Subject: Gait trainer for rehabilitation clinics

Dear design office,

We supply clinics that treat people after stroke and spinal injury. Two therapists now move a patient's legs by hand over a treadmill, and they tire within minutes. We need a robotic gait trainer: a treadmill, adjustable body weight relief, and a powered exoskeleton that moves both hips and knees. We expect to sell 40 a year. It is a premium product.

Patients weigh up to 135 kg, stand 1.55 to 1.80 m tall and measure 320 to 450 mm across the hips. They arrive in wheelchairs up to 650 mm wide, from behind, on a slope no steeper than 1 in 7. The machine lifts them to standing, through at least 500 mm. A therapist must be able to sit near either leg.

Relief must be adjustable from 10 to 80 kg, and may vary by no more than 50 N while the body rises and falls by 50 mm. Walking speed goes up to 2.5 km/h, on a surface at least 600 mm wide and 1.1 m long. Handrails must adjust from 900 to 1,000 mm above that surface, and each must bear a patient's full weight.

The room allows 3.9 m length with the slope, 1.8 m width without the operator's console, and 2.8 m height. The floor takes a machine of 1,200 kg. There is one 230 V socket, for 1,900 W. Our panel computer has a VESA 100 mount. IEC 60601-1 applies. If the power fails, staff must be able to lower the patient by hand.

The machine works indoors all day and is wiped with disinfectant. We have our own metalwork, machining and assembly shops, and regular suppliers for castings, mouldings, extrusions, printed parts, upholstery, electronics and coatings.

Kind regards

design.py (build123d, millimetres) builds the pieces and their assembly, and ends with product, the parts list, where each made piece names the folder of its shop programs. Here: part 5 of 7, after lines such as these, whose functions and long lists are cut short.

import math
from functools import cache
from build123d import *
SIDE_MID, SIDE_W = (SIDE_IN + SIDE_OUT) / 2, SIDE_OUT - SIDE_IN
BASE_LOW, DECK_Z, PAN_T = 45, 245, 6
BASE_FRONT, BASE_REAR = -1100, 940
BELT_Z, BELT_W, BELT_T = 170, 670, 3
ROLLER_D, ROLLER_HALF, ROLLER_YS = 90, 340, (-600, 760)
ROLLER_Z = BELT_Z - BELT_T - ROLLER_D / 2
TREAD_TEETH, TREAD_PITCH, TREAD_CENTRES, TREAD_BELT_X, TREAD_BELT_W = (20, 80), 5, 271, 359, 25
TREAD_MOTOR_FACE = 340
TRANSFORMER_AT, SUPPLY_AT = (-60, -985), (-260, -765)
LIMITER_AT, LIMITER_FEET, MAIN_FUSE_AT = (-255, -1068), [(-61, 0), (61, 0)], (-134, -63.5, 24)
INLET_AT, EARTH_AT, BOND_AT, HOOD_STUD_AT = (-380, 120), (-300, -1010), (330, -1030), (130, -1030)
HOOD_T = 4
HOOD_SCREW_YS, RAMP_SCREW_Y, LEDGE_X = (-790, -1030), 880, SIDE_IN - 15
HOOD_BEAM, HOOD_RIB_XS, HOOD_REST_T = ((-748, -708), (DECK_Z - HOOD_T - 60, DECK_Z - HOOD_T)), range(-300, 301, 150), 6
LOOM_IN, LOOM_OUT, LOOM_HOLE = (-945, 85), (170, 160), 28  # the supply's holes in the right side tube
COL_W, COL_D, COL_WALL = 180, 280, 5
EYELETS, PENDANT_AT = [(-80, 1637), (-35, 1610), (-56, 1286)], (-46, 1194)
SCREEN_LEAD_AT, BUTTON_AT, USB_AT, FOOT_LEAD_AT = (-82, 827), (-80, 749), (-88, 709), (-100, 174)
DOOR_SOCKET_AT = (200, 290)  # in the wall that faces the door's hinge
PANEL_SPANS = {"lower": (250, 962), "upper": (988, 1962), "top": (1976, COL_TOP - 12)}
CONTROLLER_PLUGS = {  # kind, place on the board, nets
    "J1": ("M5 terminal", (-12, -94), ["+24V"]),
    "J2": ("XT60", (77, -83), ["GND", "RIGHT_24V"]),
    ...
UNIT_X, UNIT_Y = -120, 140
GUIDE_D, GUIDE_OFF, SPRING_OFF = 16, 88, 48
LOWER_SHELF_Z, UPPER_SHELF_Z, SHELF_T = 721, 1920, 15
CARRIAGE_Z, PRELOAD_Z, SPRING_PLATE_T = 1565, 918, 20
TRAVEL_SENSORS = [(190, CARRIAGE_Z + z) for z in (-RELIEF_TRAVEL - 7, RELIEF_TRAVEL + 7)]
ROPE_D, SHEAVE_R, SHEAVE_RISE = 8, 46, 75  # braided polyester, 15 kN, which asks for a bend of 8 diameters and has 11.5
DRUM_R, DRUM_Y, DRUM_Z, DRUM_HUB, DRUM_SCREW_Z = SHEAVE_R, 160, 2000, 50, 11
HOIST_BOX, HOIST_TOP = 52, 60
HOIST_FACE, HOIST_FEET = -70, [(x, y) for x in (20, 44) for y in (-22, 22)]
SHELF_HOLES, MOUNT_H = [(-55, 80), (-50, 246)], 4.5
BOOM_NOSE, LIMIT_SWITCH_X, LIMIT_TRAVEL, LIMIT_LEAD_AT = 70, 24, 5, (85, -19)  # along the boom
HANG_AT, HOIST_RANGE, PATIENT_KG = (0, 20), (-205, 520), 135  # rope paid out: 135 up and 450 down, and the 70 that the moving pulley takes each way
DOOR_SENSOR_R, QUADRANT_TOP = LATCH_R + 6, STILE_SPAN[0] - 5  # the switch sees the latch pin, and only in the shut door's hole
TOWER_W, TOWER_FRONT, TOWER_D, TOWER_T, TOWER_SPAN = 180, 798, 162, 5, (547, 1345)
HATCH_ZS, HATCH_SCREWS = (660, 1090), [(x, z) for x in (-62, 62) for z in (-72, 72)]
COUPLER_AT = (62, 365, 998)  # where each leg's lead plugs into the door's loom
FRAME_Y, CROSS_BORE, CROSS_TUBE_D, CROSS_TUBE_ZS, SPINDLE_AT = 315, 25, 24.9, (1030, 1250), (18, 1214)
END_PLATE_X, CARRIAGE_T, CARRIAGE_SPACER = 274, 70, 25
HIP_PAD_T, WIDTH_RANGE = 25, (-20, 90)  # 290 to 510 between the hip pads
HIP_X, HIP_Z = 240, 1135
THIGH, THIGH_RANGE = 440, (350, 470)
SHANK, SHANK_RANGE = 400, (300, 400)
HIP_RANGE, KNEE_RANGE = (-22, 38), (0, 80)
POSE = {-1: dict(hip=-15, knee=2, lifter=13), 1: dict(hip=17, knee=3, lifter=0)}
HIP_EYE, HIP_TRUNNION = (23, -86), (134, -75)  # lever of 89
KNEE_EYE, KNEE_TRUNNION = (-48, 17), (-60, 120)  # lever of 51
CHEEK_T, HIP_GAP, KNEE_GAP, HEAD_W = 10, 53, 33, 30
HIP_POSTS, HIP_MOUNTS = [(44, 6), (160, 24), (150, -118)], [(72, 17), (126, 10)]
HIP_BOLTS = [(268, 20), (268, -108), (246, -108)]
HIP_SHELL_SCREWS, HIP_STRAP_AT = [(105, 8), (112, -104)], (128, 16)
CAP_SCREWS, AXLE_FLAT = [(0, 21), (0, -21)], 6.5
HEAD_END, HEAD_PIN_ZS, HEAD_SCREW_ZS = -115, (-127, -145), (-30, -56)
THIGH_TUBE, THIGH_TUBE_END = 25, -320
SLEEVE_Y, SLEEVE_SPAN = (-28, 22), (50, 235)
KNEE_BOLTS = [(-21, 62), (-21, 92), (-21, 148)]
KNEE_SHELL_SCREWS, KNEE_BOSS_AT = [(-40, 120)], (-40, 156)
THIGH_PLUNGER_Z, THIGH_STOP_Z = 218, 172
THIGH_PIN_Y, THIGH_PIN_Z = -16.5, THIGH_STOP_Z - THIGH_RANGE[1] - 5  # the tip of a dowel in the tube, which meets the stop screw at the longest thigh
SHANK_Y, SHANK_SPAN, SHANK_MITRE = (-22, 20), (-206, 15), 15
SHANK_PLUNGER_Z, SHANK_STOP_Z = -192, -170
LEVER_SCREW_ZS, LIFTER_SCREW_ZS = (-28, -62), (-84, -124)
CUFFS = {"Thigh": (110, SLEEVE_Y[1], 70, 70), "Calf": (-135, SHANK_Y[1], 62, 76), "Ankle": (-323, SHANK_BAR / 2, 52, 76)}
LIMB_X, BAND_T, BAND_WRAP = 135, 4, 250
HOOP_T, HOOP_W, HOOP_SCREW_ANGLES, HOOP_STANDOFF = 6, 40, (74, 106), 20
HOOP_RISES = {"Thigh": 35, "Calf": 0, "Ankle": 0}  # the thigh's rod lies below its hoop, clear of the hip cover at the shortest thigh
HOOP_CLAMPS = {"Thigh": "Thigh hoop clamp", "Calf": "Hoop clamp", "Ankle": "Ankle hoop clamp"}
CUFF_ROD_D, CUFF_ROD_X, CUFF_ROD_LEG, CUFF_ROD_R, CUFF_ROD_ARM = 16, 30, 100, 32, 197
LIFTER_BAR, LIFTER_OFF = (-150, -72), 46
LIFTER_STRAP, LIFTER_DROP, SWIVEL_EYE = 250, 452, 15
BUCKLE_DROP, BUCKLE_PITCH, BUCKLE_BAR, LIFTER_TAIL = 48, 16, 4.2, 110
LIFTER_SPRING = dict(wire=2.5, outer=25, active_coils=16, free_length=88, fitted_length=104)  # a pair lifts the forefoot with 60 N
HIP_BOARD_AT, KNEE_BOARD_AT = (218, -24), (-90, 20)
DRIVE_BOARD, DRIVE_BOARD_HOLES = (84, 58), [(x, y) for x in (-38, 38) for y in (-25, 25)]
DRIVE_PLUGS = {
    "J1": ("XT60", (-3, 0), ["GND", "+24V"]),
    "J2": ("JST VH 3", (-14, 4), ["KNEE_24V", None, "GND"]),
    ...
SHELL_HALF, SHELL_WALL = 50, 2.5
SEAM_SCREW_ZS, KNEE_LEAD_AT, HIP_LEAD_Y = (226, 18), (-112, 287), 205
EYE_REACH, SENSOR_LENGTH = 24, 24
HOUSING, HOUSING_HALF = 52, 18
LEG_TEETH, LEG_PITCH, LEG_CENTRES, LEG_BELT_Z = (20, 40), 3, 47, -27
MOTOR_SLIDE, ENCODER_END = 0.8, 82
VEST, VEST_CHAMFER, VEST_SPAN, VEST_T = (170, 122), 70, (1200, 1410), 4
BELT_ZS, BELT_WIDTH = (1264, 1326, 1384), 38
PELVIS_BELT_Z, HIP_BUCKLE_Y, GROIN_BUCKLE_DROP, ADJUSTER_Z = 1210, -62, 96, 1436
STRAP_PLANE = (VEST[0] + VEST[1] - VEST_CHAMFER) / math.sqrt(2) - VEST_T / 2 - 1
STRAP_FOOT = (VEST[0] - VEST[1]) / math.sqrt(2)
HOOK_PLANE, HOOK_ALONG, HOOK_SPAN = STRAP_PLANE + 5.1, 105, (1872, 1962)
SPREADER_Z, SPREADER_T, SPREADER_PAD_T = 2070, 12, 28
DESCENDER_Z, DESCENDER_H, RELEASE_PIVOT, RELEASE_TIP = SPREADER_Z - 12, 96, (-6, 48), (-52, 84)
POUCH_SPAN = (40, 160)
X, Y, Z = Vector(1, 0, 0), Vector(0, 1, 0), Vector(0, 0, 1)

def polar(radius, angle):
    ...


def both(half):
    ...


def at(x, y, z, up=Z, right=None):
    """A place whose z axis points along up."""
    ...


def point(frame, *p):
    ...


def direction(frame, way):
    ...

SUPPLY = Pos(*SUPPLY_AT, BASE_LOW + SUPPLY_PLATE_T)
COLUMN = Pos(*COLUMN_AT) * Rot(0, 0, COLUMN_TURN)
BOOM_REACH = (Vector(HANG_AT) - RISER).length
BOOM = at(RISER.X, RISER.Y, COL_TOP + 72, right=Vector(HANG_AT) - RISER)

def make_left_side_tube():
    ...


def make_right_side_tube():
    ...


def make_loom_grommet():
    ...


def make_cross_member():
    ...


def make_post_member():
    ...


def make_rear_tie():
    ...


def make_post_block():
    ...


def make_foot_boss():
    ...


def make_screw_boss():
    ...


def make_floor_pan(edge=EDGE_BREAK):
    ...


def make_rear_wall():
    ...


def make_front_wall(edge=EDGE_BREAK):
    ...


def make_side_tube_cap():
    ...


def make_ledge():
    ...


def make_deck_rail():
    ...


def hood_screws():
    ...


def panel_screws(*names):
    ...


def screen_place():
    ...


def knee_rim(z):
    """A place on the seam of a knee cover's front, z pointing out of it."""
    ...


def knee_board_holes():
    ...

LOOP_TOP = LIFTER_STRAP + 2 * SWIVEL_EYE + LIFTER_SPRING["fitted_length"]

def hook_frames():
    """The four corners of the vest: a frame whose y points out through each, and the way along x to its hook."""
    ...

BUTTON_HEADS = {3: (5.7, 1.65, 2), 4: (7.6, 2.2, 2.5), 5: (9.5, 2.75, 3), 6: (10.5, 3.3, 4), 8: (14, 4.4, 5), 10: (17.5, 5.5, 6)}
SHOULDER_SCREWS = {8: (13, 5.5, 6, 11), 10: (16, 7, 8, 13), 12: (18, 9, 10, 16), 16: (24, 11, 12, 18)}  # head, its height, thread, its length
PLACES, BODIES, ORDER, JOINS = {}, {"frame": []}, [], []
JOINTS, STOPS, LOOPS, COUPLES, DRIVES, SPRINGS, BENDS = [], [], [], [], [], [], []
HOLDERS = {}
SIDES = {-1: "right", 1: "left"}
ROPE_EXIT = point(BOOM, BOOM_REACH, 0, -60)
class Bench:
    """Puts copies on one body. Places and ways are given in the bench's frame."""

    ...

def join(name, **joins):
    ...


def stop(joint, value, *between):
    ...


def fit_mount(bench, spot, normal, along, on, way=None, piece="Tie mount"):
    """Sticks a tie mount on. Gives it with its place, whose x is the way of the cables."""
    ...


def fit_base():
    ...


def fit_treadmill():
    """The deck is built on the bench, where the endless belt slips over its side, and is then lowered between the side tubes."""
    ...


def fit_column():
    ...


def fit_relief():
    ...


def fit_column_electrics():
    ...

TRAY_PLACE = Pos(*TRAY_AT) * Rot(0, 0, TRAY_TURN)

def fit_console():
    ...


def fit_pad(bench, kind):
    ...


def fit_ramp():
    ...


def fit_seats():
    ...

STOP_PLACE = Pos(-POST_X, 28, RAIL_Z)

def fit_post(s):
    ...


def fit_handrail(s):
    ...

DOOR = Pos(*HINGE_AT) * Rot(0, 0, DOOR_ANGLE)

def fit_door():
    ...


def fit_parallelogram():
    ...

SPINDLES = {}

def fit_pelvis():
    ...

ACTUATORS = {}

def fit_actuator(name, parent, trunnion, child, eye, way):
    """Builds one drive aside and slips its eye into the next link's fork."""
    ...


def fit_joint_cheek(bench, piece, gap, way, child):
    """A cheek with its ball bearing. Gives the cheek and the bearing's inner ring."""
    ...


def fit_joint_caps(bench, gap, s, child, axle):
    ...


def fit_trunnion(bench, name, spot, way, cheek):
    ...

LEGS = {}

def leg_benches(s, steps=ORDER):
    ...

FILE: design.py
def fit_leg(s):
    """Builds a leg apart, with its inner covers, and bolts it to its carriage. Every thread in metal gets threadlocker."""
    side, pose, out = SIDES[s], POSE[s], X * s
    hip, thigh, knee, shank, ankle = leg_benches(s, [])

    inner = hip.put("Inner hip cheek", Pos(-s * (HIP_GAP + CHEEK_T) / 2, 0, 0), out)
    rings = [hip.bearing(6002, at(-s * HIP_GAP / 2, 0, 0, -out), -out, inner, thigh.body)]
    mounts = [fit_mount(hip, (-s * HIP_GAP / 2, *p), out, Y, inner) for p in HIP_MOUNTS]
    HOLDERS[f"{side} fork"] = fit_mount(hip, (-s * HIP_GAP / 2, HIP_LEAD_Y, -109), out, Z, inner)
    hip.screws("Cheek post", [(0, *p) for p in HIP_POSTS], out)
    hip.screws("Button screw M6x20", [(-s * (HIP_GAP / 2 + CHEEK_T), *p) for p in HIP_POSTS], -out)
    spots = [(HIP_BOARD_AT[0] + y, HIP_BOARD_AT[1] + z) for y, z in DRIVE_BOARD_HOLES]
    hip.screws("Standoff", [(-s * HIP_GAP / 2, *p) for p in spots], out)
    hip_board = hip.put("Drive board", at(s * (6 - HIP_GAP / 2), *HIP_BOARD_AT, out), out)
    hip.screws("Cap screw M3x6", [(s * (7.6 - HIP_GAP / 2), *p) for p in spots], out)
    upper = thigh.aside()
    head = upper.put("Thigh head")
    axle = upper.put("Hip axle", at(0, 0, 0, out, -Y), out)
    upper.screws("Set screw M6x10", [(0, -AXLE_FLAT - 10, 0)], -Y)
    upper.screws("Button screw M4x10", [(0, -18, z) for z in HEAD_SCREW_ZS], -Y)
    for way in SIDES:
        upper.put("Hip spacer", at(0, 0, 0, X * way), X * way)
    tube = upper.put("Thigh tube", way=-Z, glue=head)  # two-part structural epoxy beds the spigot, so that its faces take the bending and spare the dowels
    upper.screws("Dowel 5x24", [(-12, 0, z) for z in HEAD_PIN_ZS], X, press=[head, tube])
    stop_pin = upper.put("Dowel 5x28", at(0, THIGH_PIN_Y, THIGH_PIN_Z, Y), -Y, press=tube)
    hip_motor = fit_actuator(f"{side} hip", Bench(hip.body, hip.frame, upper.steps), HIP_TRUNNION, thigh, HIP_EYE, Y)
    upper.put("Dowel 10x28", at(-14 * s, *HIP_EYE, out), out, press=head)
    thigh.fit(f"{side} thigh", upper, out, 90)
    outer, ring_ = fit_joint_cheek(hip, "Outer hip cheek", HIP_GAP, s, thigh.body)
    join(axle, press=rings + [ring_])
    hip.screws("Button screw M6x20", [(s * (HIP_GAP / 2 + CHEEK_T), *p) for p in HIP_POSTS], out)
    fit_trunnion(hip, f"{side} hip", HIP_TRUNNION, -s, inner)
    fit_trunnion(hip, f"{side} hip", HIP_TRUNNION, s, outer)
    hip_pot = fit_joint_caps(hip, HIP_GAP, s, thigh.body, axle)

    sleeve = knee.put("Thigh sleeve", way=-Z, travel=130)
    keeper, = knee.screws("Button screw M5x14", [(0, SLEEVE_Y[0], THIGH_STOP_Z)], -Y, 30)
    thigh_pin = knee.unit("Plunger body", "Plunger pin", f"{side} thigh plunger", at(0, SLEEVE_Y[1], THIGH_PLUNGER_Z, Y), Y, 30)[1]
    lower = shank.aside()
    shin = lower.put("Shank sleeve")
    knee_axle = lower.put("Knee axle", at(0, 0, 0, out), out)
    lower.screws("Set screw M6x12", [(0, AXLE_FLAT + 12, 0)], Y)
    for way in SIDES:
        lower.put("Knee shim", at(0, 0, 0, X * way), X * way)
    lever = lower.put("Knee lever", way=-Y)
    lower.screws("Button screw M6x25", [(0, SHANK_Y[0] - 14, z) for z in LEVER_SCREW_ZS], -Y)
    bar = lower.on(ankle.body).put("Shank bar", way=-Z)
    limit = lower.screws("Button screw M5x16", [(0, SHANK_Y[0], SHANK_STOP_Z)], -Y)
    shank_pin = lower.unit("Plunger body", "Plunger pin", f"{side} shank plunger", at(0, SHANK_Y[1], SHANK_PLUNGER_Z, Y), Y, 30)[1]
    rings, brackets = [], {}
    for way in (-s, s):
        rings.append(fit_joint_cheek(knee, "Knee cheek", KNEE_GAP, way, shank.body)[1])
        knee.screws("Button screw M6x25", [(way * (KNEE_GAP / 2 + CHEEK_T), *KNEE_BOLTS[0])], X * way, 40)
        brackets[way] = knee.put("Trunnion bracket", Pos(way * (HIP_GAP + CHEEK_T) / 2, 0, 0), X * way, 40)
        knee.screws("Button screw M6x35", [(way * (HIP_GAP / 2 + CHEEK_T), *p) for p in KNEE_BOLTS[1:]], X * way, 45)
        if way == -s:
            shank.fit(f"{side} shank", lower, out, 40)
    join(knee_axle, press=rings)
    knee_motor = fit_actuator(f"{side} knee", knee, KNEE_TRUNNION, shank, KNEE_EYE, -Y)
    shank.put("Dowel 10x28", at(-14 * s, *KNEE_EYE, out), out, 50, press=lever)
    for way in SIDES:
        fit_trunnion(knee, f"{side} knee", KNEE_TRUNNION, way, brackets[way])
    knee_pot = fit_joint_caps(knee, KNEE_GAP, s, shank.body, knee_axle)

    hip.joint(f"{side} hip", "hinge", thigh.body, (0, 0, 0), -X, range=[a - pose["hip"] for a in HIP_RANGE])
    thigh.joint(f"{side} thigh length", "slide", knee.body, (0, 0, THIGH_TUBE_END), -Z, range=[v - THIGH for v in THIGH_RANGE], after={f"{side} thigh plunger": 5}, holds_by=[thigh_pin, tube])
    knee.joint(f"{side} thigh plunger", "slide", f"{side} thigh plunger", (0, SLEEVE_Y[1], THIGH_PLUNGER_Z), Y, range=[0, 5])
    knee.joint(f"{side} knee", "hinge", shank.body, (0, 0, 0), X, range=[a - pose["knee"] for a in KNEE_RANGE])
    shank.joint(f"{side} shank length", "slide", ankle.body, (0, 0, SHANK_PLUNGER_Z), -Z, range=[v - SHANK for v in SHANK_RANGE], after={f"{side} shank plunger": 5}, holds_by=[shank_pin, bar])
    shank.joint(f"{side} shank plunger", "slide", f"{side} shank plunger", (0, SHANK_Y[1], SHANK_PLUNGER_Z), Y, range=[0, 5])
    stop(f"{side} thigh length", THIGH_RANGE[0] - THIGH, sleeve, head)
    stop(f"{side} thigh length", THIGH_RANGE[1] - THIGH, keeper, stop_pin)
    for length in SHANK_RANGE:
        stop(f"{side} shank length", length - SHANK, bar, limit[0])
    # 0.18 N m steady and 1 N m peak, through the 2 to 1 belt and the 4 mm lead, without losses and at the best levers of 89 and 51,
    # which shrink to 68 and 46 with the leg stretched
    DRIVES.append({"joint": f"{side} hip", "by": hip_motor, "rated": 50, "peak": 280, "speed": 160})
    DRIVES.append({"joint": f"{side} knee", "by": knee_motor, "rated": 29, "peak": 160, "speed": 280})
    LEGS[s] = dict(hip_board=hip_board, hip_pot=hip_pot, knee_pot=knee_pot, mounts=mounts)
    LEGS[s].update(zip(("hip", "thigh", "knee", "shank", "ankle"), leg_benches(s)))
    fit_covers(s, "inner", hip, knee)
    LEGS[s]["hip"].put("Carriage spacer", Pos(-s * (HIP_GAP / 2 + CHEEK_T + CARRIAGE_SPACER / 2), 0, 0), -Y)
    LEGS[s]["hip"].fit(f"{side} leg", hip, out, 150)
    *_, LEGS[s]["bolted"] = LEGS[s]["hip"].screws("Cap screw M8x50", [(-s * HIP_GAP / 2, *p) for p in HIP_BOLTS], out, 140)


def fit_covers(s, part, hip, knee):
    leg, side = LEGS[s], SIDES[s].title()
    way = s if part == "outer" else -s
    seat = way * (HIP_GAP / 2 + CHEEK_T + 4)
    shell = hip.put(f"{side} {part} hip shell", way=[X * (70 * way), Y * -300])
    hip.screws("Button screw M4x12", [(seat, *p) for p in HIP_SHELL_SCREWS], X * way, 30)
    bench = knee.aside()
    half = leg[f"{part} knee shell"] = bench.put(f"{side} {part} knee shell")
    if part == "inner":
        hip.put("Hip pad", Pos(way * (SHELL_HALF + HIP_PAD_T / 2), 0, 0), X * way, 30, glue=shell)
        belt = hip.on(place=Pos(way * (SHELL_HALF + 13), *HIP_STRAP_AT))
        sewn = belt.aside()
        strap = sewn.put("Hip strap")
        sewn.put("Hip buckle", at(s, HIP_BUCKLE_Y - HIP_STRAP_AT[0], PELVIS_BELT_Z - HIP_Z - HIP_STRAP_AT[1], X * s), X * s, sew=strap)
        belt.fit(f"{SIDES[s]} hip strap", sewn, [Z * 30, X * (way * 60)])
        belt.screws("Washer M6", [(way, 0, 0)], X * way, 20)
        belt.screws("Button screw M6x35", [(2.6 * way, 0, 0)], X * way, 40)
        leg["knee_board"] = bench.put("Drive board", at(way * 32, *KNEE_BOARD_AT, X * s, Z), X * s)
        bench.screws("Tapping screw 2.9x9.5", [(way * 30.4, *p) for p in knee_board_holes()], X * s)
        for place in map(knee_rim, SEAM_SCREW_ZS):
            bench.put("Seam plate", place * Pos(0, 0, -SHELL_WALL - 0.1), X * s)
            bench.on(place=place).screws("Cover screw M4x8", [(9 * way, 0, 0)], Z, 20)
        bench.put("Knee grommet", Pos(0, *KNEE_LEAD_AT), X * s)  # the two halves close round it
        leg["knee mount"] = fit_mount(bench.on(place=knee_rim(135)), (12 * way, 0, -SHELL_WALL - 0.1), -Z, Y, half, X * s)
    knee.fit(f"{SIDES[s]} {part} knee shell", bench, X * way, 70)
    screws = knee.screws("Button screw M4x12", [(seat, *p) for p in KNEE_SHELL_SCREWS], X * way, 30)
    leg.setdefault("covered", screws[0])
    if part == "outer":
        for place in map(knee_rim, SEAM_SCREW_ZS):
            knee.on(place=place).screws("Cover screw M4x8", [(9 * way, 0, 0)], Z, 20)


def fit_cuff(s, link, cuff):
    z, face, inside, _ = CUFFS[cuff]
    level = link.on(place=Pos(0, 0, z))
    back = inside + BAND_T + HOOP_T
    seat, arm = at(0, face, 0, Z * s, X * s), back + HOOP_STANDOFF
    clamp = level.put("Cuff clamp", seat, Y, 40)
    level.put("Cuff key", seat * Pos(CUFF_ROD_X, -2.5, 0), Y, 40, glue=clamp)  # retaining compound
    level.screws("Cap screw M5x20", [(0, face + 12, z) for z in both(9)], Y, 30)
    bench = level.aside()
    limb = bench.on(place=Pos(-s * LIMB_X, 0, HOOP_RISES[cuff]))
    hoop_ = limb.put(f"{cuff} hoop")
    plates = []
    for way in SIDES:
        plates.append(limb.put("Swivel plate", at(way * back, -13, 0, X * way), X * way))
        limb.screws("Rivet 4x8", [(way * (back + 2), -13, 0)], X * way)
    up = 1 if cuff == "Thigh" else -1  # each lever looks away from the knee
    slide = bench.on(place=at(-s * LIMB_X, arm, 0, Z * up, X * up))
    clamp = slide.put(HOOP_CLAMPS[cuff], way=Y)
    slide.put("Cuff key", at(0, 0, 0, Y, Z), X, glue=clamp)
    head = math.sqrt((back - HOOP_T) ** 2 - (BUTTON_HEADS[6][0] / 2) ** 2)
    screws = [limb.on(place=Rot(0, 0, turn)).screws("Button screw M6x16", [(head, 0, 0)], -X, 30)[0] for turn in HOOP_SCREW_ANGLES]
    band = limb.put(f"{cuff} band", Rot(0, 0, 90 - BAND_WRAP / 2), Z, glue=hoop_)  # held by self-adhesive hook tape
    strap = limb.put(f"{cuff} strap", at(0, 0, 0, -Z * s, -X * s), "threaded", tie=plates)
    rod = bench.put("Cuff rod", at(s * CUFF_ROD_X, arm - CUFF_ROD_LEG, 0, Y, -X * s), X * s, 130)
    bench.screws("Rod plug", [(s * CUFF_ROD_X, arm - CUFF_ROD_LEG, 0)], -Y, 20, press=rod)
    bench.screws("Rod plug", [(s * (CUFF_ROD_X - CUFF_ROD_R - CUFF_ROD_ARM), arm, 0)], -X * s, 20, press=rod)
    slide.put("Clamp lever", at(0, 0, CUFF_ROD_D / 2 + 14, Z, X * (-s * up)), Z)
    level.fit(f"{SIDES[s]} {cuff.lower()} cuff", bench, [Y * 120, Z * (-65 if cuff == "Thigh" else 20), X * (s * 60), Y * 80])
    level.put("Clamp lever", at(s * (CUFF_ROD_X + CUFF_ROD_D / 2 + 14), face + 2, 0, X * s, (0, -0.5, -1)), X * s, 30)
    return [band, strap], hoop_, *screws


def fit_lifter(s):
    shank = LEGS[s]["shank"]
    y, z = LIFTER_BAR
    shank.put("Lifter arm", way=-Y)
    shank.screws("Cap screw M6x16", [(0, SHANK_Y[0] - 8, level) for level in LIFTER_SCREW_ZS], -Y, 25)
    bar = shank.put("Lifter bar", at(0, y, z, -X * s), X * s, 220)
    shank.screws("Set screw M6x10", [(0, y - 16, z)], -Y)
    grip = shank.put("Lifter grip", at(0, y, z, -X * s), -X * s, 180, press=bar)
    hang = shank.on(place=Pos(-s * LIMB_X, y, z) * Rot(POSE[s]["lifter"], 0, 0))
    swivels, hook = [], SWIVEL_EYE + (LIFTER_SPRING["outer"] - LIFTER_SPRING["wire"]) / 2
    for x in both(LIFTER_OFF):
        bench = hang.aside()
        spring = bench.put("Lifter spring", at(x, 0, SWIVEL_EYE - LOOP_TOP, right=X + Y))
        for level, way, right in ((-LIFTER_STRAP, 1, X), (-LOOP_TOP, -1, Y)):
            swivels.append(bench.put("Spring swivel", at(x, 0, level, Z * way, right), X + Y, linked=spring))
            bench.steps[-1]["turn"] = {"at": bench.point(x, 0, level - way * hook), "axis": direction(bench.frame, (Y - X).normalized() * way), "angle": 113}
        hang.fit(f"{SIDES[s]} lifter spring {len(swivels) // 2}", bench, -Y, 80)
        buckle = hang.put("Ladder buckle", Pos(x, 0, -BUCKLE_DROP), -Y)
        hang.put("Lifter tab", Pos(x, 0, 0), "threaded", tie=[grip, buckle])
        hang.put("Lifter strap", Pos(x, 0, 0), "threaded", tie=[buckle, swivels[-2]])
    loop = hang.put("Foot loop", Pos(0, 0, -LOOP_TOP), "threaded", tie=swivels[1::2])  # sewn loops
    hang.put("Heel strap", Pos(0, 0, -LOOP_TOP - 32) * Rot(-POSE[s]["lifter"], 0, 0), Y, sew=loop)


def fit_harness():
    hung = Bench("harness", Pos(*HANG_AT))
    yoke = hung.aside()
    bar = yoke.put("Spreader bar", Pos(0, 0, SPREADER_Z))
    for x in both(12.5):
        yoke.put("Spreader lug", Pos(x, 0, DESCENDER_Z), -Z, weld=bar)
    descender = yoke.unit("Descender", "Descender lever", "release lever", Pos(0, 0, DESCENDER_Z), Z)
    yoke.screws("Shoulder screw 12x30", [(-15, 0, DESCENDER_Z)], -X)
    yoke.screws("Lock nut M10", [(15, 0, DESCENDER_Z)], X)
    pad = yoke.put("Spreader pad", Pos(0, 0, SPREADER_Z + SPREADER_T), travel=120, glue=bar)
    yoke.put("Lower spreader pad", at(0, 0, SPREADER_Z, -Z), -Z, glue=bar)
    yoke.put("Rope striker", Pos(0, 0, DESCENDER_Z + DESCENDER_H), rests=descender[0])  # the rope runs through it
    yoke.put("Rope pouch", Pos(0, 0, SPREADER_Z + SPREADER_T + SPREADER_PAD_T), glue=pad)
    saddles = [yoke.put("Sling saddle", frame * Pos(hand * HOOK_ALONG, HOOK_PLANE, SPREADER_Z + SPREADER_T), glue=bar) for frame, hand in hook_frames()]
    hung.fit("spreader", yoke, -Y, 400)
    hung.joint("release lever", "hinge", "release lever", (RELEASE_PIVOT[0], -7, DESCENDER_Z + RELEASE_PIVOT[1]), -Y, range=[0, 35], holds_by=descender)
    worn = hung.aside()
    vest = worn.put("Vest")
    for z in BELT_ZS:
        buckle = worn.put("Belt buckle", Pos(0, -VEST[1] - VEST_T / 2 - 2, z), -Y)
        worn.put("Vest belt", Pos(0, 0, z), "threaded", sew=[vest, buckle])
    for s in SIDES:
        groin = worn.on(place=Pos(s * 80, 0, VEST_SPAN[0] + 34) * Rot(0, s * 8, 0))
        ends = [groin.put("Groin strap", way=-Z, sew=vest), groin.put("Groin tab", Pos(0, -VEST[1] - VEST_T, 0), -Y, sew=vest)]
        groin.put("Belt buckle", at(0, -VEST[1] - 1.5 * VEST_T, -GROIN_BUCKLE_DROP, X, -Z), -Y, sew=ends)  # it opens, and the strap is drawn tight through its lower half
    hooks = {}
    for frame, hand in hook_frames():
        corner = frame * Pos(hand * HOOK_ALONG, HOOK_PLANE, 0)
        hook = worn.put("Carabiner", corner)
        adjuster = worn.put("Strap adjuster", frame * Pos(hand * STRAP_FOOT, STRAP_PLANE - 1, ADJUSTER_Z))
        worn.put("Shoulder tab", frame * Pos(hand * STRAP_FOOT, STRAP_PLANE, 0), "threaded", tie=adjuster, sew=vest)
        worn.put("Shoulder strap" if hand > 0 else "Mirrored shoulder strap", frame, "threaded", tie=[hook, adjuster])  # a sewn loop
        hooks[hook] = corner
    hung.fit("harness", worn, [Z * 60, Y * -200, Z * 450, Y * -300])
    slings = [hung.put("Hanger sling", corner, "threaded", tie=[saddle, hook]) for saddle, (hook, corner) in zip(saddles, hooks.items())]  # sewn loops
    for way, pair in ((X, slings[0:1] + slings[3:]), (-X, slings[1:3])):
        hung.put("Cross strap", at(0, 0, 0, right=way), way, sew=pair)
    Bench("pelvis belt").put("Pelvis belt", Pos(0, 0, PELVIS_BELT_Z), -Y, 300)  # drawn tight through both hip buckles; it comes off before the orthosis is set or parked
    Bench("right hip frame").joint("pelvis belt", "slide", "pelvis belt", (SHELL_HALF + 8 - HIP_X, HIP_BUCKLE_Y, PELVIS_BELT_Z), -Y, range=[0, 300], loose=True)


def fit_panels():
    column, base = Bench("frame", COLUMN), Bench()
    for name in PANEL_SPANS:
        column.put(f"{name.title()} panel", way=[X * 20, (X - Y) * 300])
        column.screws("Cover screw M4x10", [(3, *p) for p in panel_screws(name)], X, 20)
    for x, way in ((-50, -X), (BOOM_REACH + BOOM_NOSE, X)):
        Bench("frame", BOOM).screws("Boom plug", [(x, 0, 0)], way, press="Boom-1")
    column.put("Panel divider", way=X, travel=20)
    column.screws("Button screw M4x10", [(4, *p) for p in panel_screws("divider")], X, 20)
    for level in HATCH_ZS:
        back = Bench("door", Pos(0, TOWER_FRONT + TOWER_D, level))
        back.put("Tower hatch", way=Y)
        back.screws("Button screw M4x8", [(x, 2, z) for x, z in HATCH_SCREWS], Y)
    hood = base.aside()
    sheet = hood.put("Hood")
    beam = hood.put("Hood beam", way=-Z, weld=sheet)
    for piece, xs in (("Hood rib", HOOD_RIB_XS), ("Hood rest", both(LEDGE_X))):
        for x in xs:
            hood.put(piece, Pos(x, 0, 0), -Z, weld=[sheet, beam])
    hood.screws("Hood stud", [(*HOOD_STUD_AT, DECK_Z - HOOD_T)], -Z, weld=sheet)
    base.fit("hood", hood, Z, 150)
    base.screws("Button screw M6x16", [(*p, DECK_Z) for p in hood_screws()], Z, 30)
    fit_seats()
    for name, spot, under in (("right", (-575, 85, DECK_Z), "Right side tube-1"), ("left", (415, 460, BELT_Z), "Deck strip-2")):
        cushion = Bench("frame", Pos(*spot), [])
        join(fit_pad(cushion, "Cushion"), rests=under)
        base.fit(f"{name} cushion", cushion, Z, 100)


def fit_all():
    fit_base()
    fit_column()
    fit_treadmill()
    fit_relief()
    fit_column_electrics()
    fit_console()
    fit_ramp()
    fit_door()
    fit_parallelogram()
    fit_pelvis()
    for s in SIDES:
        fit_leg(s)
    for s, leg in LEGS.items():
        fit_covers(s, "outer", leg["hip"], leg["knee"])
        hub = Bench(f"{SIDES[s]} handwheel", Pos(0, FRAME_Y, 0) * Pos(s * (END_PLATE_X + 12.1), *SPINDLE_AT))
        wheel = hub.put("Handwheel", at(0, 0, 0, X * s, -Y), X * s, 40)
        hub.put("Dowel 4x24", Pos(s * 10, 0, -12), press=[wheel, SPINDLES[s]])
        fit_cuff(s, leg["knee"], "Thigh")
        bands, *_ = fit_cuff(s, leg["shank"], "Calf")
        _, *hard = fit_cuff(s, leg["ankle"], "Ankle")
        wrap = leg["shank"].put("Shin wrap", Pos(-s * LIMB_X, 0, 0), "wound", tie=bands)  # wound on the shin and gripped by the bands
        BENDS.extend([wrap, piece] for piece in hard)
        fit_lifter(s)
    for s in SIDES:
        fit_post(s)
        fit_handrail(s)
    fit_harness()
    fit_panels()


# ---------------------------------------------------------------- wiring
# 230 V: inlet with switch, fuses and filter > inrush limiter > isolation transformer > treadmill servo (4 A) and 24 V supply (5 A).
# Base and hood, which enclose all of that, each have an earth wire; column, door and legs carry 24 V only.
# 24 V, 67 A: supply > 50 A slow fuse on its terminal > 16 mm2 > controller J1 and J18. Both legs, the hoist with its brake and the auxiliaries
# take 35 A together, and 66 A for some tenths of a second with all four leg drives at their peak.
# From J1: each leg by a 15 A fuse and two stop relays (J2, J3, 12 A); hoist bridge (J4, 7 A), hoist brake (J15, 0.4 A) and preload bridge
# (J5, 3 A), which work in turn, by a 10 A fuse and two stop relays; and by a 3 A fuse the screen (J9, 2 A), stop button (J6),
# latch switch (J11) and travel switches (J12).
# Either contact of the stop button, or the processor, drops one relay of each pair and one channel of the treadmill's safe torque off (J8).
# 5 V, made on each board: pendant (J7), power button (J10), and the potentiometers and limit switches of hoist (J16) and preload (J17).
# An open limit switch blocks that direction of its bridge through a gate, without the processor. The boom's top limit is in series with the hoist's upper one.
# Each joint's drive board has the bridge for its motor (J3, 6 A) and inputs for its angle (J4), force (J5) and motor encoder (J7), and stops
# if angle and encoder disagree. The knee's board hangs on the hip's by an 8 A fuse (J2); the bus is a screened pair (J13, J14 > J8, J6).
# At peak torque a motor takes 33 A for some tenths of a second, near standstill, and draws 14 A: 28 A a leg at most, which plugs and fuse bear so long.
FREE_LENGTHS = {
    "Mains": [108, 120, 172, 135, 280, 180, 185, 150, 200],
    "Hood earth": [360],
    "Supply": [285, 650, 96, 63, 1640, 93, 95, 145],
    "Weight relief": [225, 305, 95, 165, 200, 155, 259, 163, 306, 276, 215, 225, 150, 230, 130, 185, 225, 230],
    "Top limit": [59, 1195],
    "Preload sensing": [185],
    "Power button": [280],
    "Console": [140, 150, 235, 135, 305, 175],
    "Hand leads": [140, 975, 220, 53, 812, 170, 22, 175, 125, 150],
    "Door socket": [52, 175, 115, 180, 150, 200],
    "Door loom": [325, 200, 400, 345, 255, 650, 455, 90, 455, 90],
    "Leg lead": [395, 135, 175],
    "Hip motor": [70, 125],
    "Hip force": [125, 140],
    "Hip angle": [235],
    "Hip encoder": [170],
    "Knee encoder": [95],
    "Knee motor": [75],
    "Knee force": [130],
    "Knee angle": [135],
    "Thigh": [120, 100, 55, 520, 175, 195],
}
CORE_COLOURS = ("brown", "blue", "white", "black", "grey")
SWITCH_COLOURS, SWITCH_M8_PINS = ("brown", "black", "blue"), "143"  # plus, output and minus, as IEC 60947-5-2
STOP_COIL = [(300, 150, 1192), (287, 135, 1083), (261, 115, 952), (236, 90, 826), (165, 35, 546), (94, 0, 379), (32, -18, 281)]  # in the column's frame
PENDANT_COIL = [(-45, -13, 1052), (-42, -15, 811), (-37, -17, 608), (-34, -22, 393), (-27, -34, 251), (-34, -42, 188), (-58, -48, 165)]


def in_column(*spots):
    return [point(COLUMN, *spot) for spot in spots]


def end(copy, by, frame, spot, out, row, **words):
    return {"on": copy, "by": by, "at": point(frame, *spot), "out": direction(frame, out), "row": direction(frame, row), **words}


def plug(reference, board="Controller board-1", **words):
    return {"board": board, "ref": reference, **words}


def on_mount(mount, diameter, aside=0):
    copy, place = HOLDERS[mount] if isinstance(mount, str) else mount
    return {"tie": copy, "at": point(place, 0, aside, MOUNT_H + diameter / 2 + 0.2), "along": direction(place, X)}


def cable(kind, start, finish, nets, amps, pins=None, far_pins=None, colours=CORE_COLOURS, **words):
    """Its cores in the order of nets; the first two carry the current."""
    numbers = [str(k + 1) for k in range(len(nets))]
    cores = [[net, a, b, colour, amps if k < 2 else 0.05] for k, (net, a, b, colour) in enumerate(zip(nets, pins or numbers, far_pins or numbers, colours))]
    return {"kind": kind, "from": start, "to": finish, "cores": cores, **words}


def harness(name, after, ends, holds, runs, **words):
    """Writes the free lengths into the runs."""
    lengths, laid = iter(FREE_LENGTHS[name.split(",")[0]]), []
    for run in runs:
        run, via = run if isinstance(run, dict) else {"via": run}, []
        for k, item in enumerate(run["via"], 1):
            via += [item, next(lengths)] if isinstance(item, str) and k < len(run["via"]) else [item]
        laid.append({**run, "via": via})
    return {"name": name, "after": after, "ends": ends, "holds": holds, "runs": laid, **words}


def controller_nets(reference):
    return CONTROLLER_PLUGS[reference][2]

def base_harnesses():
    inlet, ring_ = Pos(INLET_AT[0], BASE_FRONT + 56, INLET_AT[1]), Pos(*TRANSFORMER_AT, BASE_LOW + 40)
    supply, motor = SUPPLY * Pos(0, 0, MAIN_FUSE_AT[2]), Pos(TREAD_MOTOR_FACE - 230, ROLLER_YS[0] - TREAD_CENTRES, ROLLER_Z + 73)
    earth = Pos(*EARTH_AT, BASE_LOW + 8)
    ends = {"inlet": end("Mains inlet-1", "spade 6.3", inlet, (0, 0, 0), Y, Z, pitch=12),
            "earth": end("Earth stud-1", "ring M6", earth, (0, 0, 0), -X, Z),
            "limiter": end("Inrush limiter-1", "ferrule", Pos(*LIMITER_AT, BASE_LOW + 18), (5, 21, 0), Y, X, pitch=7.5),
            "primary": end("Transformer-1", "lead", ring_, (-105, 0, 0), -X, Z, pitch=6),
            "secondary": end("Transformer-1", "lead", ring_, (*polar(105, 150), 0), (*polar(1, 150), 0), Z, pitch=6),
            "supply": end("Power supply-1", "ferrule", supply, (120, -63.5, 0), -Y, X, pitch=8),
            "treadmill": end("Treadmill motor-1", "M12 power 3", motor, (0, 22, 0), -X, Y)}
    holds = {"a": on_mount("inlet", 9), "b": on_mount("mains", 10), "c": on_mount("motor mains", 7)}
    sleeved = [["inlet", "a", "b"], ["b", "supply"], ["b", "c", "treadmill"], ["b", "primary"], ["b", "secondary"], ["b", "limiter"]]
    wires = [["PE", "inlet.3", "earth.1", "1.5 mm2 green-yellow"]]
    for k, (net, size) in enumerate((("L", "1.5 mm2 brown 600 V"), ("N", "1.5 mm2 blue 600 V")), 1):
        wires += [[net, f"inlet.{k}", f"limiter.{k}", size, 9], [f"{net}_SOFT", f"limiter.{k + 2}", f"primary.{k}", size, 9]]
    for load, amps, pins in (("supply", 5, "12"), ("treadmill", 4, "34")):
        wires += [["L1", f"secondary.{pins[0]}", f"{load}.1", "1 mm2 brown 600 V", amps], ["L2", f"secondary.{pins[1]}", f"{load}.2", "1 mm2 blue 600 V", amps],
                  ["PE", "earth.1", f"{load}.3", "1 mm2 green-yellow"]]
    yield harness("Mains", "Large tie mount-5", ends, holds, [["a", "earth"]] + [{"via": via, "cover": "sleeve"} for via in sleeved], wires=wires)

    ends = {"base": end("Earth stud-2", "ring M6", Pos(*BOND_AT, BASE_LOW + 8), (0, 0, 0), -X, Z), "hood": end("Hood stud-1", "ring M6", Pos(*HOOD_STUD_AT, DECK_Z - HOOD_T - 8), (0, 0, 0), X, -Z)}
    yield harness("Hood earth", "Earth stud-2", ends, {}, [["base", "hood"]], wires=[["PE", "base.1", "hood.1", "1.5 mm2 green-yellow"]])

    (y_in, z_in), (y_out, z_out) = LOOM_IN, LOOM_OUT
    tunnel = [(-478, y_in, z_in), (-505, y_in, z_in), (-SIDE_MID, y_in + 90, 120), (-SIDE_MID, -350, 66), (-SIDE_MID, y_out - 100, z_out), (-600, y_out, z_out), (-640, y_out, z_out)]
    ends = {"supply": end("Power supply-1", "ring M6", supply, (-106, -63.5, 0), -Y, X), "treadmill": end("Treadmill motor-1", "M8 5", motor, (30, 42, 0), Y, X),
            "fuse": end("Main fuse-1", "screw", SUPPLY * Pos(MAIN_FUSE_AT), (0, -22, 0), -Y, X),
            "plus": plug("J1", by="ring M5", out=-Z), "minus": plug("J18", by="ring M5", out=-Z), "belt": plug("J8")}
    holds = {"a": on_mount("motor control", 4.8), "b": on_mount("control", 16), "c": on_mount("supply", 16)}
    yield harness("Supply", "Pendant-1", ends, holds, [["treadmill", "a", (-300, -680, 55), (-430, -700, 55), "b"], ["supply", "b"], ["fuse", "b"], {"via": ["b", *tunnel, "c"], "cover": "braid"}, ["c", "plus"], ["c", "minus"], ["c", "belt"]],
                  wires=[["+24V", "fuse.1", "plus.1", "16 mm2 red silicone", 35], ["GND", "supply.1", "minus.1", "16 mm2 black silicone", 35]],
                  cables=[cable("5x0.14 screened cable", "belt", "treadmill", controller_nets("J8"), 0.05)])


def coiled_runs(name, head, coil_spots, tail):
    """A coiled lead: a straight end, the coil, and a straight tail to the column's gland. Gives the coil's ends and the runs."""
    line, top, foot = in_column(*coil_spots), f"{name} top", f"{name} foot"
    holds = {top: {"at": line[0], "along": (line[1] - line[0]).normalized()}, foot: {"at": line[-1], "along": (line[-1] - line[-2]).normalized()}}
    return holds, [[name, *head, top], {"via": [top, *line[1:-1], foot], "cover": "spiral"}, [foot, *in_column(*tail), "fork"]]


def column_harnesses():
    after, (hole_x, hole_y) = "Pendant-1", SHELF_HOLES[0]
    ends = {"hoist": end("Hoist motor-1", "spade 6.3", COLUMN, (HOIST_FACE + 28, DRUM_Y + 42, DRUM_Z + HOIST_TOP + 90), Y, X, pitch=10, fitted_in_place=True), "hoist plug": plug("J4"),
            "preload": end("Preload motor-1", "lead", COLUMN, (UNIT_X + 85, UNIT_Y + 35, LOWER_SHELF_Z - 29), Y, X, pitch=4), "preload plug": plug("J5"), "travel": plug("J12"),
            "brake": end("Hoist motor-1", "Mini-Fit 2", COLUMN, (HOIST_FACE + 28, DRUM_Y + 46, DRUM_Z + HOIST_TOP + 165), Y, X), "brake plug": plug("J15"),
            "limits": end("Hoist motor-1", "JST XA 5", COLUMN, (HOIST_FACE + 10, DRUM_Y + HOIST_BOX, DRUM_Z + 30), Y, X), "limit plug": plug("J16")}
    for k, (name, (y, z)) in enumerate(zip(("low", "high"), TRAVEL_SENSORS), 1):
        ends[name] = end(f"Travel sensor-{k}", "lead", COLUMN, (COL_WALL - COL_W + 10, y + 15, z), Y, X, pitch=1.5)
    holds = {name: on_mount(f"column {z}", d) for name, z, d in (("a", 1815, 13), ("g", 1560, 13), ("b", 1400, 14.5), ("c", 1100, 14.5), ("d", 830, 14.5), ("e", 630, 16))}
    holds["f"], nets = on_mount("sensor", 3.6), controller_nets("J12")
    holds["winch"] = {"at": point(COLUMN, *SHELF_HOLES[1], UPPER_SHELF_Z + 40), "along": -Z}
    runs = [["hoist", "winch"], ["brake", "winch"], ["limits", "winch"], ["e", "brake plug"], ["e", "limit plug"],
            {"via": ["winch", *in_column((*SHELF_HOLES[1], UPPER_SHELF_Z)), "a", "g", "b", "c", "d", *in_column((*SHELF_HOLES[1], LOWER_SHELF_Z)), "e"], "cover": "braid"},
            ["low", *in_column((-160, 255, 1490)), "b"], ["high", *in_column((-158, 255, 1612)), "f", "b"], ["preload", "e"], ["e", "hoist plug"], ["e", "preload plug"], ["e", "travel"]]
    yield harness("Weight relief", after, ends, holds, runs, cables=[
        cable("2x1 cable", "hoist plug", "hoist", controller_nets("J4"), 7), cable("2x1 cable", "preload plug", "preload", controller_nets("J5"), 3),
        cable("2x1 cable", "brake plug", "brake", controller_nets("J15"), 0.4), cable("5x0.14 screened cable", "limit plug", "limits", controller_nets("J16"), 0.02),
        cable("3x0.14 cable", "travel", "low", nets[:3], 0.05, colours=SWITCH_COLOURS), cable("3x0.14 cable", "travel", "high", nets[3:], 0.05, "456", colours=SWITCH_COLOURS)])

    ends = {"switch": end("Limit switch-1", "lead", BOOM, (BOOM_REACH + LIMIT_SWITCH_X, 0, -26), Z, X, pitch=1.5), "hoist": end("Hoist motor-1", "M8 3", COLUMN, (HOIST_FACE + 36, DRUM_Y - HOIST_BOX - 18, DRUM_Z + 32), Z, X)}
    x, y = LIMIT_LEAD_AT
    floor = [point(BOOM, *spot) for spot in ((BOOM_REACH + 15, -27, 44), (BOOM_REACH - 60, -27, 14), (BOOM_REACH - 200, -26, -46), (x + 120, -26, -46), (x + 12, y, -40), (x, y, -60), (x, y, -100))]
    yield harness("Top limit", after, ends, {"a": on_mount("boom", 4.6)}, [{"via": ["switch", "a", *floor, "hoist"], "cover": "sleeve"}],
                  cables=[cable("2x0.14 cable", "hoist", "switch", ["UP_LIMIT", "UP_FREE"], 0.02, SWITCH_M8_PINS)])

    ends = {"limits": end("Preload motor-1", "lead", COLUMN, (UNIT_X + 15, UNIT_Y + 48, LOWER_SHELF_Z - 50), -Z, X, pitch=1.5), "board": plug("J17")}
    yield harness("Preload sensing", after, ends, {}, [["limits", "board"]], cables=[cable("5x0.14 screened cable", "board", "limits", controller_nets("J17"), 0.02)])

    yield harness("Power button", after, {"button": end("Power button-1", "solder", COLUMN, (BUTTON_AT[0], 28, BUTTON_AT[1]), Y, X, pitch=6), "board": plug("J10")}, {},
                  [{"via": ["button", *in_column((hole_x - 9, hole_y - 6, LOWER_SHELF_Z + 8)), "board"], "cover": "twisted"}],
                  wires=[["BUTTON", "board.1", "button.1", "AWG24 white"], ["GND", "board.2", "button.2", "AWG24 black"]])
    screen, (x, z) = TRAY_PLACE * screen_place(), SCREEN_LEAD_AT
    ends = {"screen": end("Screen-1", "M8 4", screen, (135, 105, 0), -Z, X), "board": plug("J9", fitted_in_place=True),
            "port": end("Screen-1", "USB-C", screen, (105, 105, 0), -Z, X), "socket": end("USB socket-1", "solder", COLUMN, (USB_AT[0], 28, USB_AT[1]), Y, X, pitch=2)}
    holds = {"tray": on_mount("tray", 9), "gland": HOLDERS["console gland"], "fork": {"at": point(COLUMN, hole_x, hole_y, LOWER_SHELF_Z + 35), "along": -Z}}
    runs = [["screen", "tray"], ["port", "tray"], ["tray", "gland", "fork"], ["fork", *in_column((hole_x + 4, hole_y + 4, LOWER_SHELF_Z)), "board"],
            ["fork", *in_column((hole_x + 2, hole_y, LOWER_SHELF_Z), (hole_x - 12, hole_y + 10, USB_AT[1] - 35)), "socket"]]
    yield harness("Console", "Cap screw M12x90-1", ends, holds, runs, cables=[
        cable("4x0.34 screened cable", "board", "screen", controller_nets("J9"), 2), {"kind": "USB cable", "d": 3.5, "from": "port", "to": "socket", "amps": 0.5}])

    x, z = FOOT_LEAD_AT
    ends = {"stop": end("Stop box-1", "lead", STOP_PLACE, (-12, 38, 44), Y, X, pitch=1.5), "stop plug": plug("J6", fitted_in_place=True),
            "pendant": end("Pendant-1", "lead", COLUMN, (PENDANT_AT[0], -10, PENDANT_AT[1] - 92), -Z, X, pitch=1.5), "pendant plug": plug("J7", fitted_in_place=True)}
    black, stop_runs = coiled_runs("stop", [point(STOP_PLACE, -30, 66, 14), point(STOP_PLACE, -20, 45, -22)], STOP_COIL, [(-15, -55, 215), (x + 30, -75, z + 6)])
    grey, pendant_runs = coiled_runs("pendant", [], PENDANT_COIL[:-2], [*PENDANT_COIL[-2:], (x + 18, -62, z - 6)])
    fork = {"at": point(COLUMN, x, -40, z), "along": direction(COLUMN, Y)}
    yield harness("Hand leads", "Lead hook-1", ends, {**black, **grey, "fork": fork, "gland": HOLDERS["foot gland"], "a": on_mount("leads", 8)},
                  stop_runs + pendant_runs + [["fork", "gland", "a"], ["a", "stop plug"], ["a", "pendant plug"]], cables=[
        cable("4x0.25 flex cable", "stop plug", "stop", controller_nets("J6"), 0.1), cable("3x0.14 grey flex cable", "pendant plug", "pendant", controller_nets("J7"), 0.01)])


def leg_feed(s, start, finish, wire_pins, bus_pins, net=""):
    """A leg's two supply wires and its bus pair, from two ends (supply, bus) to two others."""
    wires = [[name, f"{start[0]}.{a}", f"{finish[0]}.{b}", f"AWG14 {colour} silicone", 12] for name, colour, a, b in zip(("GND", f"{SIDES[s].upper()}_24V{net}"), ("black", "red"), *wire_pins)]
    return wires, cable("2x0.14 screened twisted pair robot cable", start[1], finish[1], controller_nets("J13"), 0.05, *bus_pins)


def leg_looms():
    """Column, door and each leg have their own loom. They part at a socket on the column and at two couplers behind the pelvis."""
    power_pins, bus_pins, switch_pins, contacts = {-1: "12", 1: "34"}, {-1: "56", 1: "78"}, ["9", "10", "11"], dict(amps=20, mm2=2.5)
    ends = {"socket": end("Door socket-1", "lead", COLUMN, (8 - COL_W, *DOOR_SOCKET_AT), X, Y, pitch=2), "switch": plug("J11")}
    holds, runs = {"fork": {"at": point(COLUMN, 60 - COL_W, *DOOR_SOCKET_AT), "along": direction(COLUMN, X)}}, [["socket", "fork"], ["fork", "switch"]]
    wires, cables = [], [cable("3x0.14 cable", "switch", "socket", controller_nets("J11"), 0.05, None, switch_pins, SWITCH_COLOURS)]
    for (s, side), power, bus in zip(SIDES.items(), ("J2", "J3"), ("J13", "J14")):
        ends.update({side: plug(power, keyed=f"labelled {side}"), f"{side} bus": plug(bus, keyed="either fits: one bus")})
        runs += [["fork", side], ["fork", f"{side} bus"]]
        feed, pair = leg_feed(s, (side, f"{side} bus"), ("socket", "socket"), ("12", power_pins[s]), ("12", bus_pins[s]))
        wires, cables = wires + feed, cables + [pair]
    yield harness("Door socket", "Pendant-1", ends, holds, runs, wires=wires, cables=cables)

    couplers = {s: {"by": "M17 4", "at": (s * COUPLER_AT[0], *COUPLER_AT[1:]), "row": X, "body": "pelvis", **contacts} for s in SIDES}
    ends = {"column": end("Door socket-1", "M23 12", COLUMN, (-COL_W - 20, *DOOR_SOCKET_AT), -X, Y, fitted_in_place=True, **contacts),
            "switch": end("Door sensor-1", "M8 3", DOOR, (-DOOR_SENSOR_R - 35, 0, QUADRANT_TOP - 7.5), -X, Y)}
    holds = {**{name: on_mount(name, 14) for name in ("beam", "beam end")}, **{name: HOLDERS[name] for name in ("post", "tower in", "tower out")}}
    sleeved = [["column", point(DOOR, *polar(62, 175), 290), "post"],
               ["post", point(DOOR, 45, 85, 520), "beam", "beam end", "tower in", (0, TOWER_FRONT + 125, 760), (0, TOWER_FRONT + 90, 1050), "tower out"]]
    wires, cables = [], [cable("3x0.14 cable", "column", "switch", controller_nets("J11"), 0.05, switch_pins, SWITCH_M8_PINS, SWITCH_COLOURS)]
    for s, side in SIDES.items():
        ends[side] = {**couplers[s], "out": Z, "mates": f"Leg lead, {side}.door", "fitted_in_place": True, "keyed": "each reaches its own side only"}
        holds[f"{side} holder"] = on_mount(f"{side} holder", 9)
        sleeved.append(["tower out", f"{side} holder", side])
        feed, pair = leg_feed(s, ("column", "column"), (side, side), (power_pins[s], "12"), (bus_pins[s], "34"))
        wires, cables = wires + feed, cables + [pair]
    yield harness("Door loom", LEGS[1]["bolted"], ends, holds, [["post", "switch"]] + [{"via": via, "cover": "grey braid"} for via in sleeved], wires=wires, cables=cables)

    for s, side in SIDES.items():
        hip, board = LEGS[s]["hip"], LEGS[s]["hip_board"]
        ends = {"door": {**couplers[s], "out": -Z, "mates": f"Door loom.{side}"}, "power": plug("J1", board), "bus": plug("J8", board)}
        runs = [{"via": ["door", (s * 140, 270, 880), hip.point(0, HIP_LEAD_Y, -190), "fork"], "cover": "grey braid"},
                ["fork", hip.point(s * 34, HIP_LEAD_Y + 8, -60), "power"], ["fork", hip.point(s * 26, HIP_LEAD_Y - 10, -60), "bus"]]
        feed, pair = leg_feed(s, ("door", "door"), ("power", "bus"), ("12", "12"), ("34", "12"), ">+24V")
        yield harness(f"Leg lead, {side}", LEGS[1]["bolted"], ends, {"fork": on_mount(f"{side} fork", 9)}, runs, wires=feed, cables=[pair])


def plain_wires(reference, size, colours, amps):
    return [[net, f"board.{k}", f"unit.{k}", f"{size} {colour}", amps] for k, (net, colour) in enumerate(zip(DRIVE_PLUGS[reference][2], colours), 1)]


def leg_harnesses(s):
    leg, side, out = LEGS[s], SIDES[s], X * s
    hip, knee, after, (front, rear) = leg["hip"], leg["knee"], leg["covered"], leg["mounts"]
    ways = {"hip motor": ({"a": on_mount(rear, 4.6, -7.5 * s)}, ["a"]), "knee motor": ({}, []),
            "hip encoder": ({}, [hip.point(s * 10, 130, 0)]), "knee encoder": ({}, []),
            "hip force": ({"a": on_mount(front, 2, -6.5 * s)}, [hip.point(-s * 8, 40, -28), "a", hip.point(-s * 8, 130, 2)]),
            "knee force": ({}, [knee.point(s * 30, -80, 10)]),
            "hip angle": ({}, [hip.point(s * 43, 100, -20), hip.point(s * 40, 176, -22)]), "knee angle": ({}, [knee.point(s * 36, -60, -25)])}
    for joint, bench, gap, toward in (("hip", hip, HIP_GAP, Y), ("knee", knee, KNEE_GAP, -Y)):
        drive = ACTUATORS[f"{side} {joint}"]
        frame, cell = drive["frame"], drive["length"] - EYE_REACH - 4
        units = {"motor": end(drive["motor"], "lead", frame, (0, LEG_CENTRES + 20, 50), Y, X, pitch=3) if joint == "hip" else end(drive["motor"], "lead", frame, (s * 20, LEG_CENTRES, 50), out, Y, pitch=3),
                 "encoder": end(drive["motor"], "lead", frame, (0, LEG_CENTRES + 15, ENCODER_END - HOUSING_HALF), Y, X, pitch=1),
                 "force": end(drive["sensor"], "lead", frame, (0, 12, cell), (0, 0.6, 0.8), X, pitch=1) if joint == "hip" else end(drive["sensor"], "lead", frame, (s * 12, 0, cell), out, Y, pitch=1),
                 "angle": end(leg[f"{joint}_pot"], "solder", bench.frame, out * (gap / 2 + CHEEK_T + 7) + toward * 11, toward, Z, pitch=3)}
        for part, reference, wires in (("motor", "J3", ("AWG18 silicone", ("red", "black"), 6)), ("force", "J5", ("AWG28 flex", ("red", "green", "white", "black"), 0.02)),
                                       ("angle", "J4", ("AWG26", ("red", "yellow", "black"), 0.01)), ("encoder", "J7", ("AWG28 flex", ("red", "blue", "violet", "black"), 0.02))):
            holds, way = ways[f"{joint} {part}"]
            yield harness(f"{joint.title()} {part}, {side}", after, {"unit": units[part], "board": plug(reference, leg[f"{joint}_board"])}, holds,
                          [{"via": ["unit", *way, "board"], "cover": "twisted"}], wires=plain_wires(reference, *wires))

    y, z = KNEE_LEAD_AT
    ends = {f"{joint} {name}": plug(reference, leg[f"{joint}_board"], fitted_in_place=joint == "knee") for joint in ("hip", "knee") for name, reference in (("power", "J2"), ("bus", "J6"))}
    holds = {"a": on_mount(rear, 9.6), "b": on_mount(front, 9.6), "c": on_mount(leg["knee mount"], 9.6)}
    loop = [hip.point(0, -20, 24), hip.point(0, -110, 10), knee.point(0, y, z + 40), knee.point(0, y, z - 15)]
    runs = [["hip power", "a"], ["hip bus", "a"], ["a", "b", *loop, "c"], ["c", knee.point(s * 20, -125, 40), "knee power"], ["c", knee.point(s * 20, -125, 20), "knee bus"]]
    yield harness(f"Thigh, {side}", after, ends, holds, runs, cables=[
        cable("2x0.75 grey robot cable", "hip power", "knee power", ["KNEE_24V", "GND"], 6, "13", "13"), cable("2x0.14 grey screened twisted pair robot cable", "hip bus", "knee bus", DRIVE_PLUGS["J6"][2], 0.05)])


def harnesses():
    return [*base_harnesses(), *column_harnesses(), *leg_looms(), *(one for s in SIDES for one in leg_harnesses(s))]


# ---------------------------------------------------------------- materials, finishes and bought units
STEEL, STRONG_STEEL, C45, SHAFT_STEEL, SPRING_STEEL = "mild steel S235", "structural steel S355", "steel C45", "hardened shaft steel", "spring steel"
STAINLESS, STAINLESS_303, ALLOY_STEEL = "stainless steel 304", "stainless steel 303", "alloy steel 42CrMo4"
ALU, ALU_7075, BENT_ALU, EXTRUSION = "aluminium 6061-T6", "aluminium 7075-T6", "aluminium 5052-H32", "aluminium 6063-T6"
PA12, ACETAL, ACRYLIC, PLYWOOD, FR4 = "PA12", "acetal (POM)", "acrylic", "plywood", "FR4"
RUBBER, FOAM, FABRIC, LEATHER = "rubber", "foam", "fabric", "leather"
WHITE, CREAM, ORANGE, PANEL_GREY = "#e4e2de paint", "#e9e3d2 paint", "#d9481f paint", "#dcdfe9 plastic"
ZINC, ANODISED, BLACK = "zinc steel", "aluminium", "black paint"
BLACK_PLASTIC, CREAM_PLASTIC, BLACK_RUBBER, BLACK_FABRIC, BLACK_VINYL = "black plastic", "#e9e3d2 plastic", "black rubber", "black fabric", "#1d1e22 plastic"
LEG_MOTOR = "coreless brushed DC motor 40 x 71, 24 V 150 W, 0.18 N m, 7500 rpm, with two-channel 5 V encoder, 32 lines"
BALL_SCREW = "ball screw and nut 12 x 4, thread 180 long, 8.8 kN, nose M20 x 1, end M8, stop washer on its tail"
POTENTIOMETER = "conductive plastic precision potentiometer 22 mm, 5k, split knurled shaft 6"
TREAD_MOTOR = "servo motor with built-in drive, 230 V 750 W, 7 N m, 1000 rpm, RS-485, safe torque off"
HOIST_MOTOR = "self-locking worm gear motor 24 V 160 W, 80 N m, 6 rpm, keyed shaft 20 k6, spring-applied brake 24 V 10 W, two geared limit switches, M8 socket for a third, and potentiometer"
PRELOAD_MOTOR = "worm gear motor 24 V 60 W, 4 N m, 75 rpm, keyed hollow shaft 12 in angular contact bearings, two geared limit switches and potentiometer"
PRELOAD_SCREW = "lead screw and nut Tr16 x 4, 315 long, end machined with key and M10"
WIDTH_SCREW = "lead screw and nut Tr12 x 3, 166 long, end machined"
GAS_SPRING = "gas spring with eyes 10/22, stroke 200, length 504, 1050 N"
PLUNGER = "index plunger M10x1, short, pin 5, travel 5"
LATCH = "index plunger M16x1.5, pin 10, travel 12"
PARKING = "index plunger M12x1.5, short, pin 6, travel 8"
DESCENDER = "self-locking rescue descender for 8 mm polyester rope, EN 341, 150 kg, 13.5 kN, with sprung control lever, eye 12"
LIMIT_SWITCH = "plunger limit switch M12 x 1, one positive-opening NC contact, travel 5, with lead and M8 plug"
STOP_STATION = "emergency stop station, mushroom button, two NC contacts, 24 V 3 A"
PANEL_PC = "medical panel computer, 15 inch touch screen, 24 V 45 W, VESA 100"
COARSE = {3: 0.5, 4: 0.7, 5: 0.8, 6: 1, 8: 1.25, 10: 1.5, 12: 1.75, 16: 2}
STANDARDS = {"Cap screw": "ISO4762", "Button screw": "ISO7380", "Set screw": "ISO4026", "Tapping screw": "TAPPING", "Lock nut": "ISO7040",
             "Thin nut": "ISO4035", "Washer": "ISO7089", "Dowel": "ISO2338", "Rivet": "RIVET", "Inner ring": "BEARING", "Outer ring": "BEARING"}


def stud(d, start, end, pitch=None):
    return {"male": True, "d": d, "pitch": pitch or COARSE[d], "from": start, "to": end}


def tapped(d, start, end, pitch=None):
    return {**stud(d, start, end, pitch), "male": False}


def spring_plate_threads():
    half = SPRING_PLATE_T / 2
    return [tapped(10, (0, y, half), (0, y, -half)) for y in both(SPRING_OFF)]


def made(folder, material, finish, **words):
    return {"folder": folder, "material": material, "finish": finish, **words}


def bought(name, finish, grams, **words):
    return {"bought": name, "finish": finish, "grams": grams, **words}


def standard_parts():
    parts = {}
    for name in PLACES:
        kind, _, size = name.rpartition(" ")
        if name == "Dowel 10x28":  # the raceway of a drive eye's needles
            parts[name] = {"bought": "dowel pin ISO 8734 A, 10 x 28, through hardened to 60 HRC and ground", "material": "bearing steel 100Cr6", "finish": "steel"}
        elif name == "Cap screw M8x80":  # it jacks the idler through its whole take-up
            parts[name] = {"bought": "socket head cap screw M8, 80 long, threaded to the head", "material": "steel", "finish": "blackened steel", "threads": [stud(8, (0, 0, 0), (0, 0, -80))]}
        elif kind in STANDARDS:
            parts[name] = {"bought": f"{STANDARDS[kind]} {size}"}
        elif kind == "Shoulder screw":
            d, length = map(int, size.split("x"))
            thread, tail = SHOULDER_SCREWS[d][2:]
            parts[name] = {"bought": f"shoulder screw ISO 7379 {d} x {length}", "material": "steel", "finish": "blackened steel", "threads": [stud(thread, (0, 0, -length), (0, 0, -length - tail))]}
    return parts


def round_sheave(body, frame, angles):
    """Points of the rope on a sheave that turns about the frame's x axis."""
    way = math.copysign(90, angles[-1] - angles[0])
    return [[body, point(frame, 0, *polar(SHEAVE_R, a)), direction(frame, (0, *polar(1, a + way)))] for a in angles]


def coiled(spots, turns, finish):
    """The turns of a coiled lead, closer toward its lower end. Its cores are in the harness, along the middle"""
    line, through = Edge.make_spline(in_column(*spots)), []
    for k in range(4 * turns + 1):
        share = 1.55 * k / (4 * turns) - 0.55 * (k / (4 * turns)) ** 2
        frame = at(*(line @ share), line % share, (line % share).cross(X + Y))
        through.append(["frame", point(frame, *polar(7, 90 * k), 0), direction(frame, (*polar(1, 90 * k + 90), 0.25))])
    return {"d": 4, "finish": finish, "through": through}


def ropes():
    moving = COLUMN * Pos(UNIT_X, UNIT_Y, CARRIAGE_Z + SPRING_PLATE_T / 2 + SHEAVE_RISE)
    first, second = (BOOM * Pos(x, 0, 0) * Rot(0, 0, -90) for x in (SHEAVE_R, BOOM_REACH - SHEAVE_R))
    pin = Vector(*HANG_AT, DESCENDER_Z)
    eye, tip = pin + Z * DESCENDER_H, pin + Vector(RELEASE_TIP[0], -18, RELEASE_TIP[1])
    rope = [["frame", point(COLUMN, UNIT_X, DRUM_Y + DRUM_R, DRUM_Z), -Z], *round_sheave("carriage", moving, (0, -90, -180)),
            *round_sheave("frame", first, (180, 90)), *round_sheave("frame", second, (90, 0)), ["frame", ROPE_EXIT, -Z]]
    fall = [rope[-1], ["harness", eye, -Z]]
    # The rope is reeved through the descender, and its knotted tail lies flaked in the pouch: a pull on the release cord lowers the patient without power
    tail = [["harness", pin + Vector(25, 0, 68), X]]
    for k in range(7):
        way = -1 if k % 2 else 1
        tail += [["harness", pin + Vector(x, 7 * k - 21, 64 + 4 * way), X * way] for x in (POUCH_SPAN[0] + 12, POUCH_SPAN[1] - 14)[::way]]
    (x, z), anchor = EYELETS[1:]
    release = [["frame", point(COLUMN, anchor[0], -11, anchor[1]), Z], ["frame", point(COLUMN, x, -11, z), Z],
               ["frame", point(COLUMN, 0, -12, z + 20), (0.8, -0.5, 0.2)], ["frame", (-470, 10, 1750), (0.8, -0.3, 0.5)], ["harness", tip + Vector(-60, -77, -105), (0.6, 0.2, 0.8)], ["harness", tip, (0.5, 0.6, 0.6)]]
    cords = [{"d": ROPE_D, "finish": "white plastic", "through": part} for part in (fall, rope, tail)] + [{"d": 4, "finish": "#e8b0a8 plastic", "through": release}]
    return cords + [coiled(STOP_COIL, 70, BLACK_RUBBER), coiled(PENDANT_COIL, 84, "grey plastic")]


def walking():
    """One stride, at a beginner's pace. A leg's hip and knee angles at each eighth of a stride, from heel strike on; the pelvis rises over the standing leg."""
    stride = [(22, 3), (17, 14), (4, 8), (-8, 4), (-17, 8), (-6, 42), (18, 64), (27, 30)]
    rise, seconds = (2.5, 3.5, 4.5, 4), 0.55
    turn = math.degrees(140 / (ROLLER_D / 2))
    steps = [{"move": {"drum": 32, "lift": 3.5, "preload": -30}, "seconds": 0.9}]
    for k in range(1, 9):
        move = {"treadmill": round(k * turn), "lift": rise[k % 4], "relief": -3.7 * rise[k % 4]}
        for s, side in SIDES.items():
            hip, knee = stride[(k + 2 - 2 * s) % 8]
            move.update({f"{side} hip": hip - POSE[s]["hip"], f"{side} knee": knee - POSE[s]["knee"]})
        steps.append({"move": move, "seconds": seconds, "steady": True})
    return steps


if __name__ == "__main__":
    fit_all()
    assembly = Compound(children=[
        *[place * make_right_side_tube() for place in PLACES["Right side tube"]],  # Right side tube
        *[place * make_loom_grommet() for place in PLACES["Loom grommet"]],  # Loom grommet
        *[place * make_floor_pan() for place in PLACES["Floor pan"]],  # Floor pan
        *[place * make_cross_member() for place in PLACES["Cross member"]],  # Cross member
        *[place * make_post_member() for place in PLACES["Post member"]],  # Post member
        *[place * make_rear_tie() for place in PLACES["Rear tie"]],  # Rear tie
        *[place * make_left_side_tube() for place in PLACES["Left side tube"]],  # Left side tube
        *[place * make_rear_wall() for place in PLACES["Rear wall"]],  # Rear wall
        *[place * make_front_wall() for place in PLACES["Front wall"]],  # Front wall
        *[place * make_post_block() for place in PLACES["Post block"]],  # Post block
        *[place * make_side_tube_cap() for place in PLACES["Side tube cap"]],  # Side tube cap
        *[place * make_ledge() for place in PLACES["Ledge"]],  # Ledge
        *[place * make_deck_rail() for place in PLACES["Deck rail"]],  # Deck rail
        *[place * make_foot_boss() for place in PLACES["Foot boss"]],  # Foot boss
        *[place * make_screw_boss() for place in PLACES["Screw boss"]],  # Screw boss
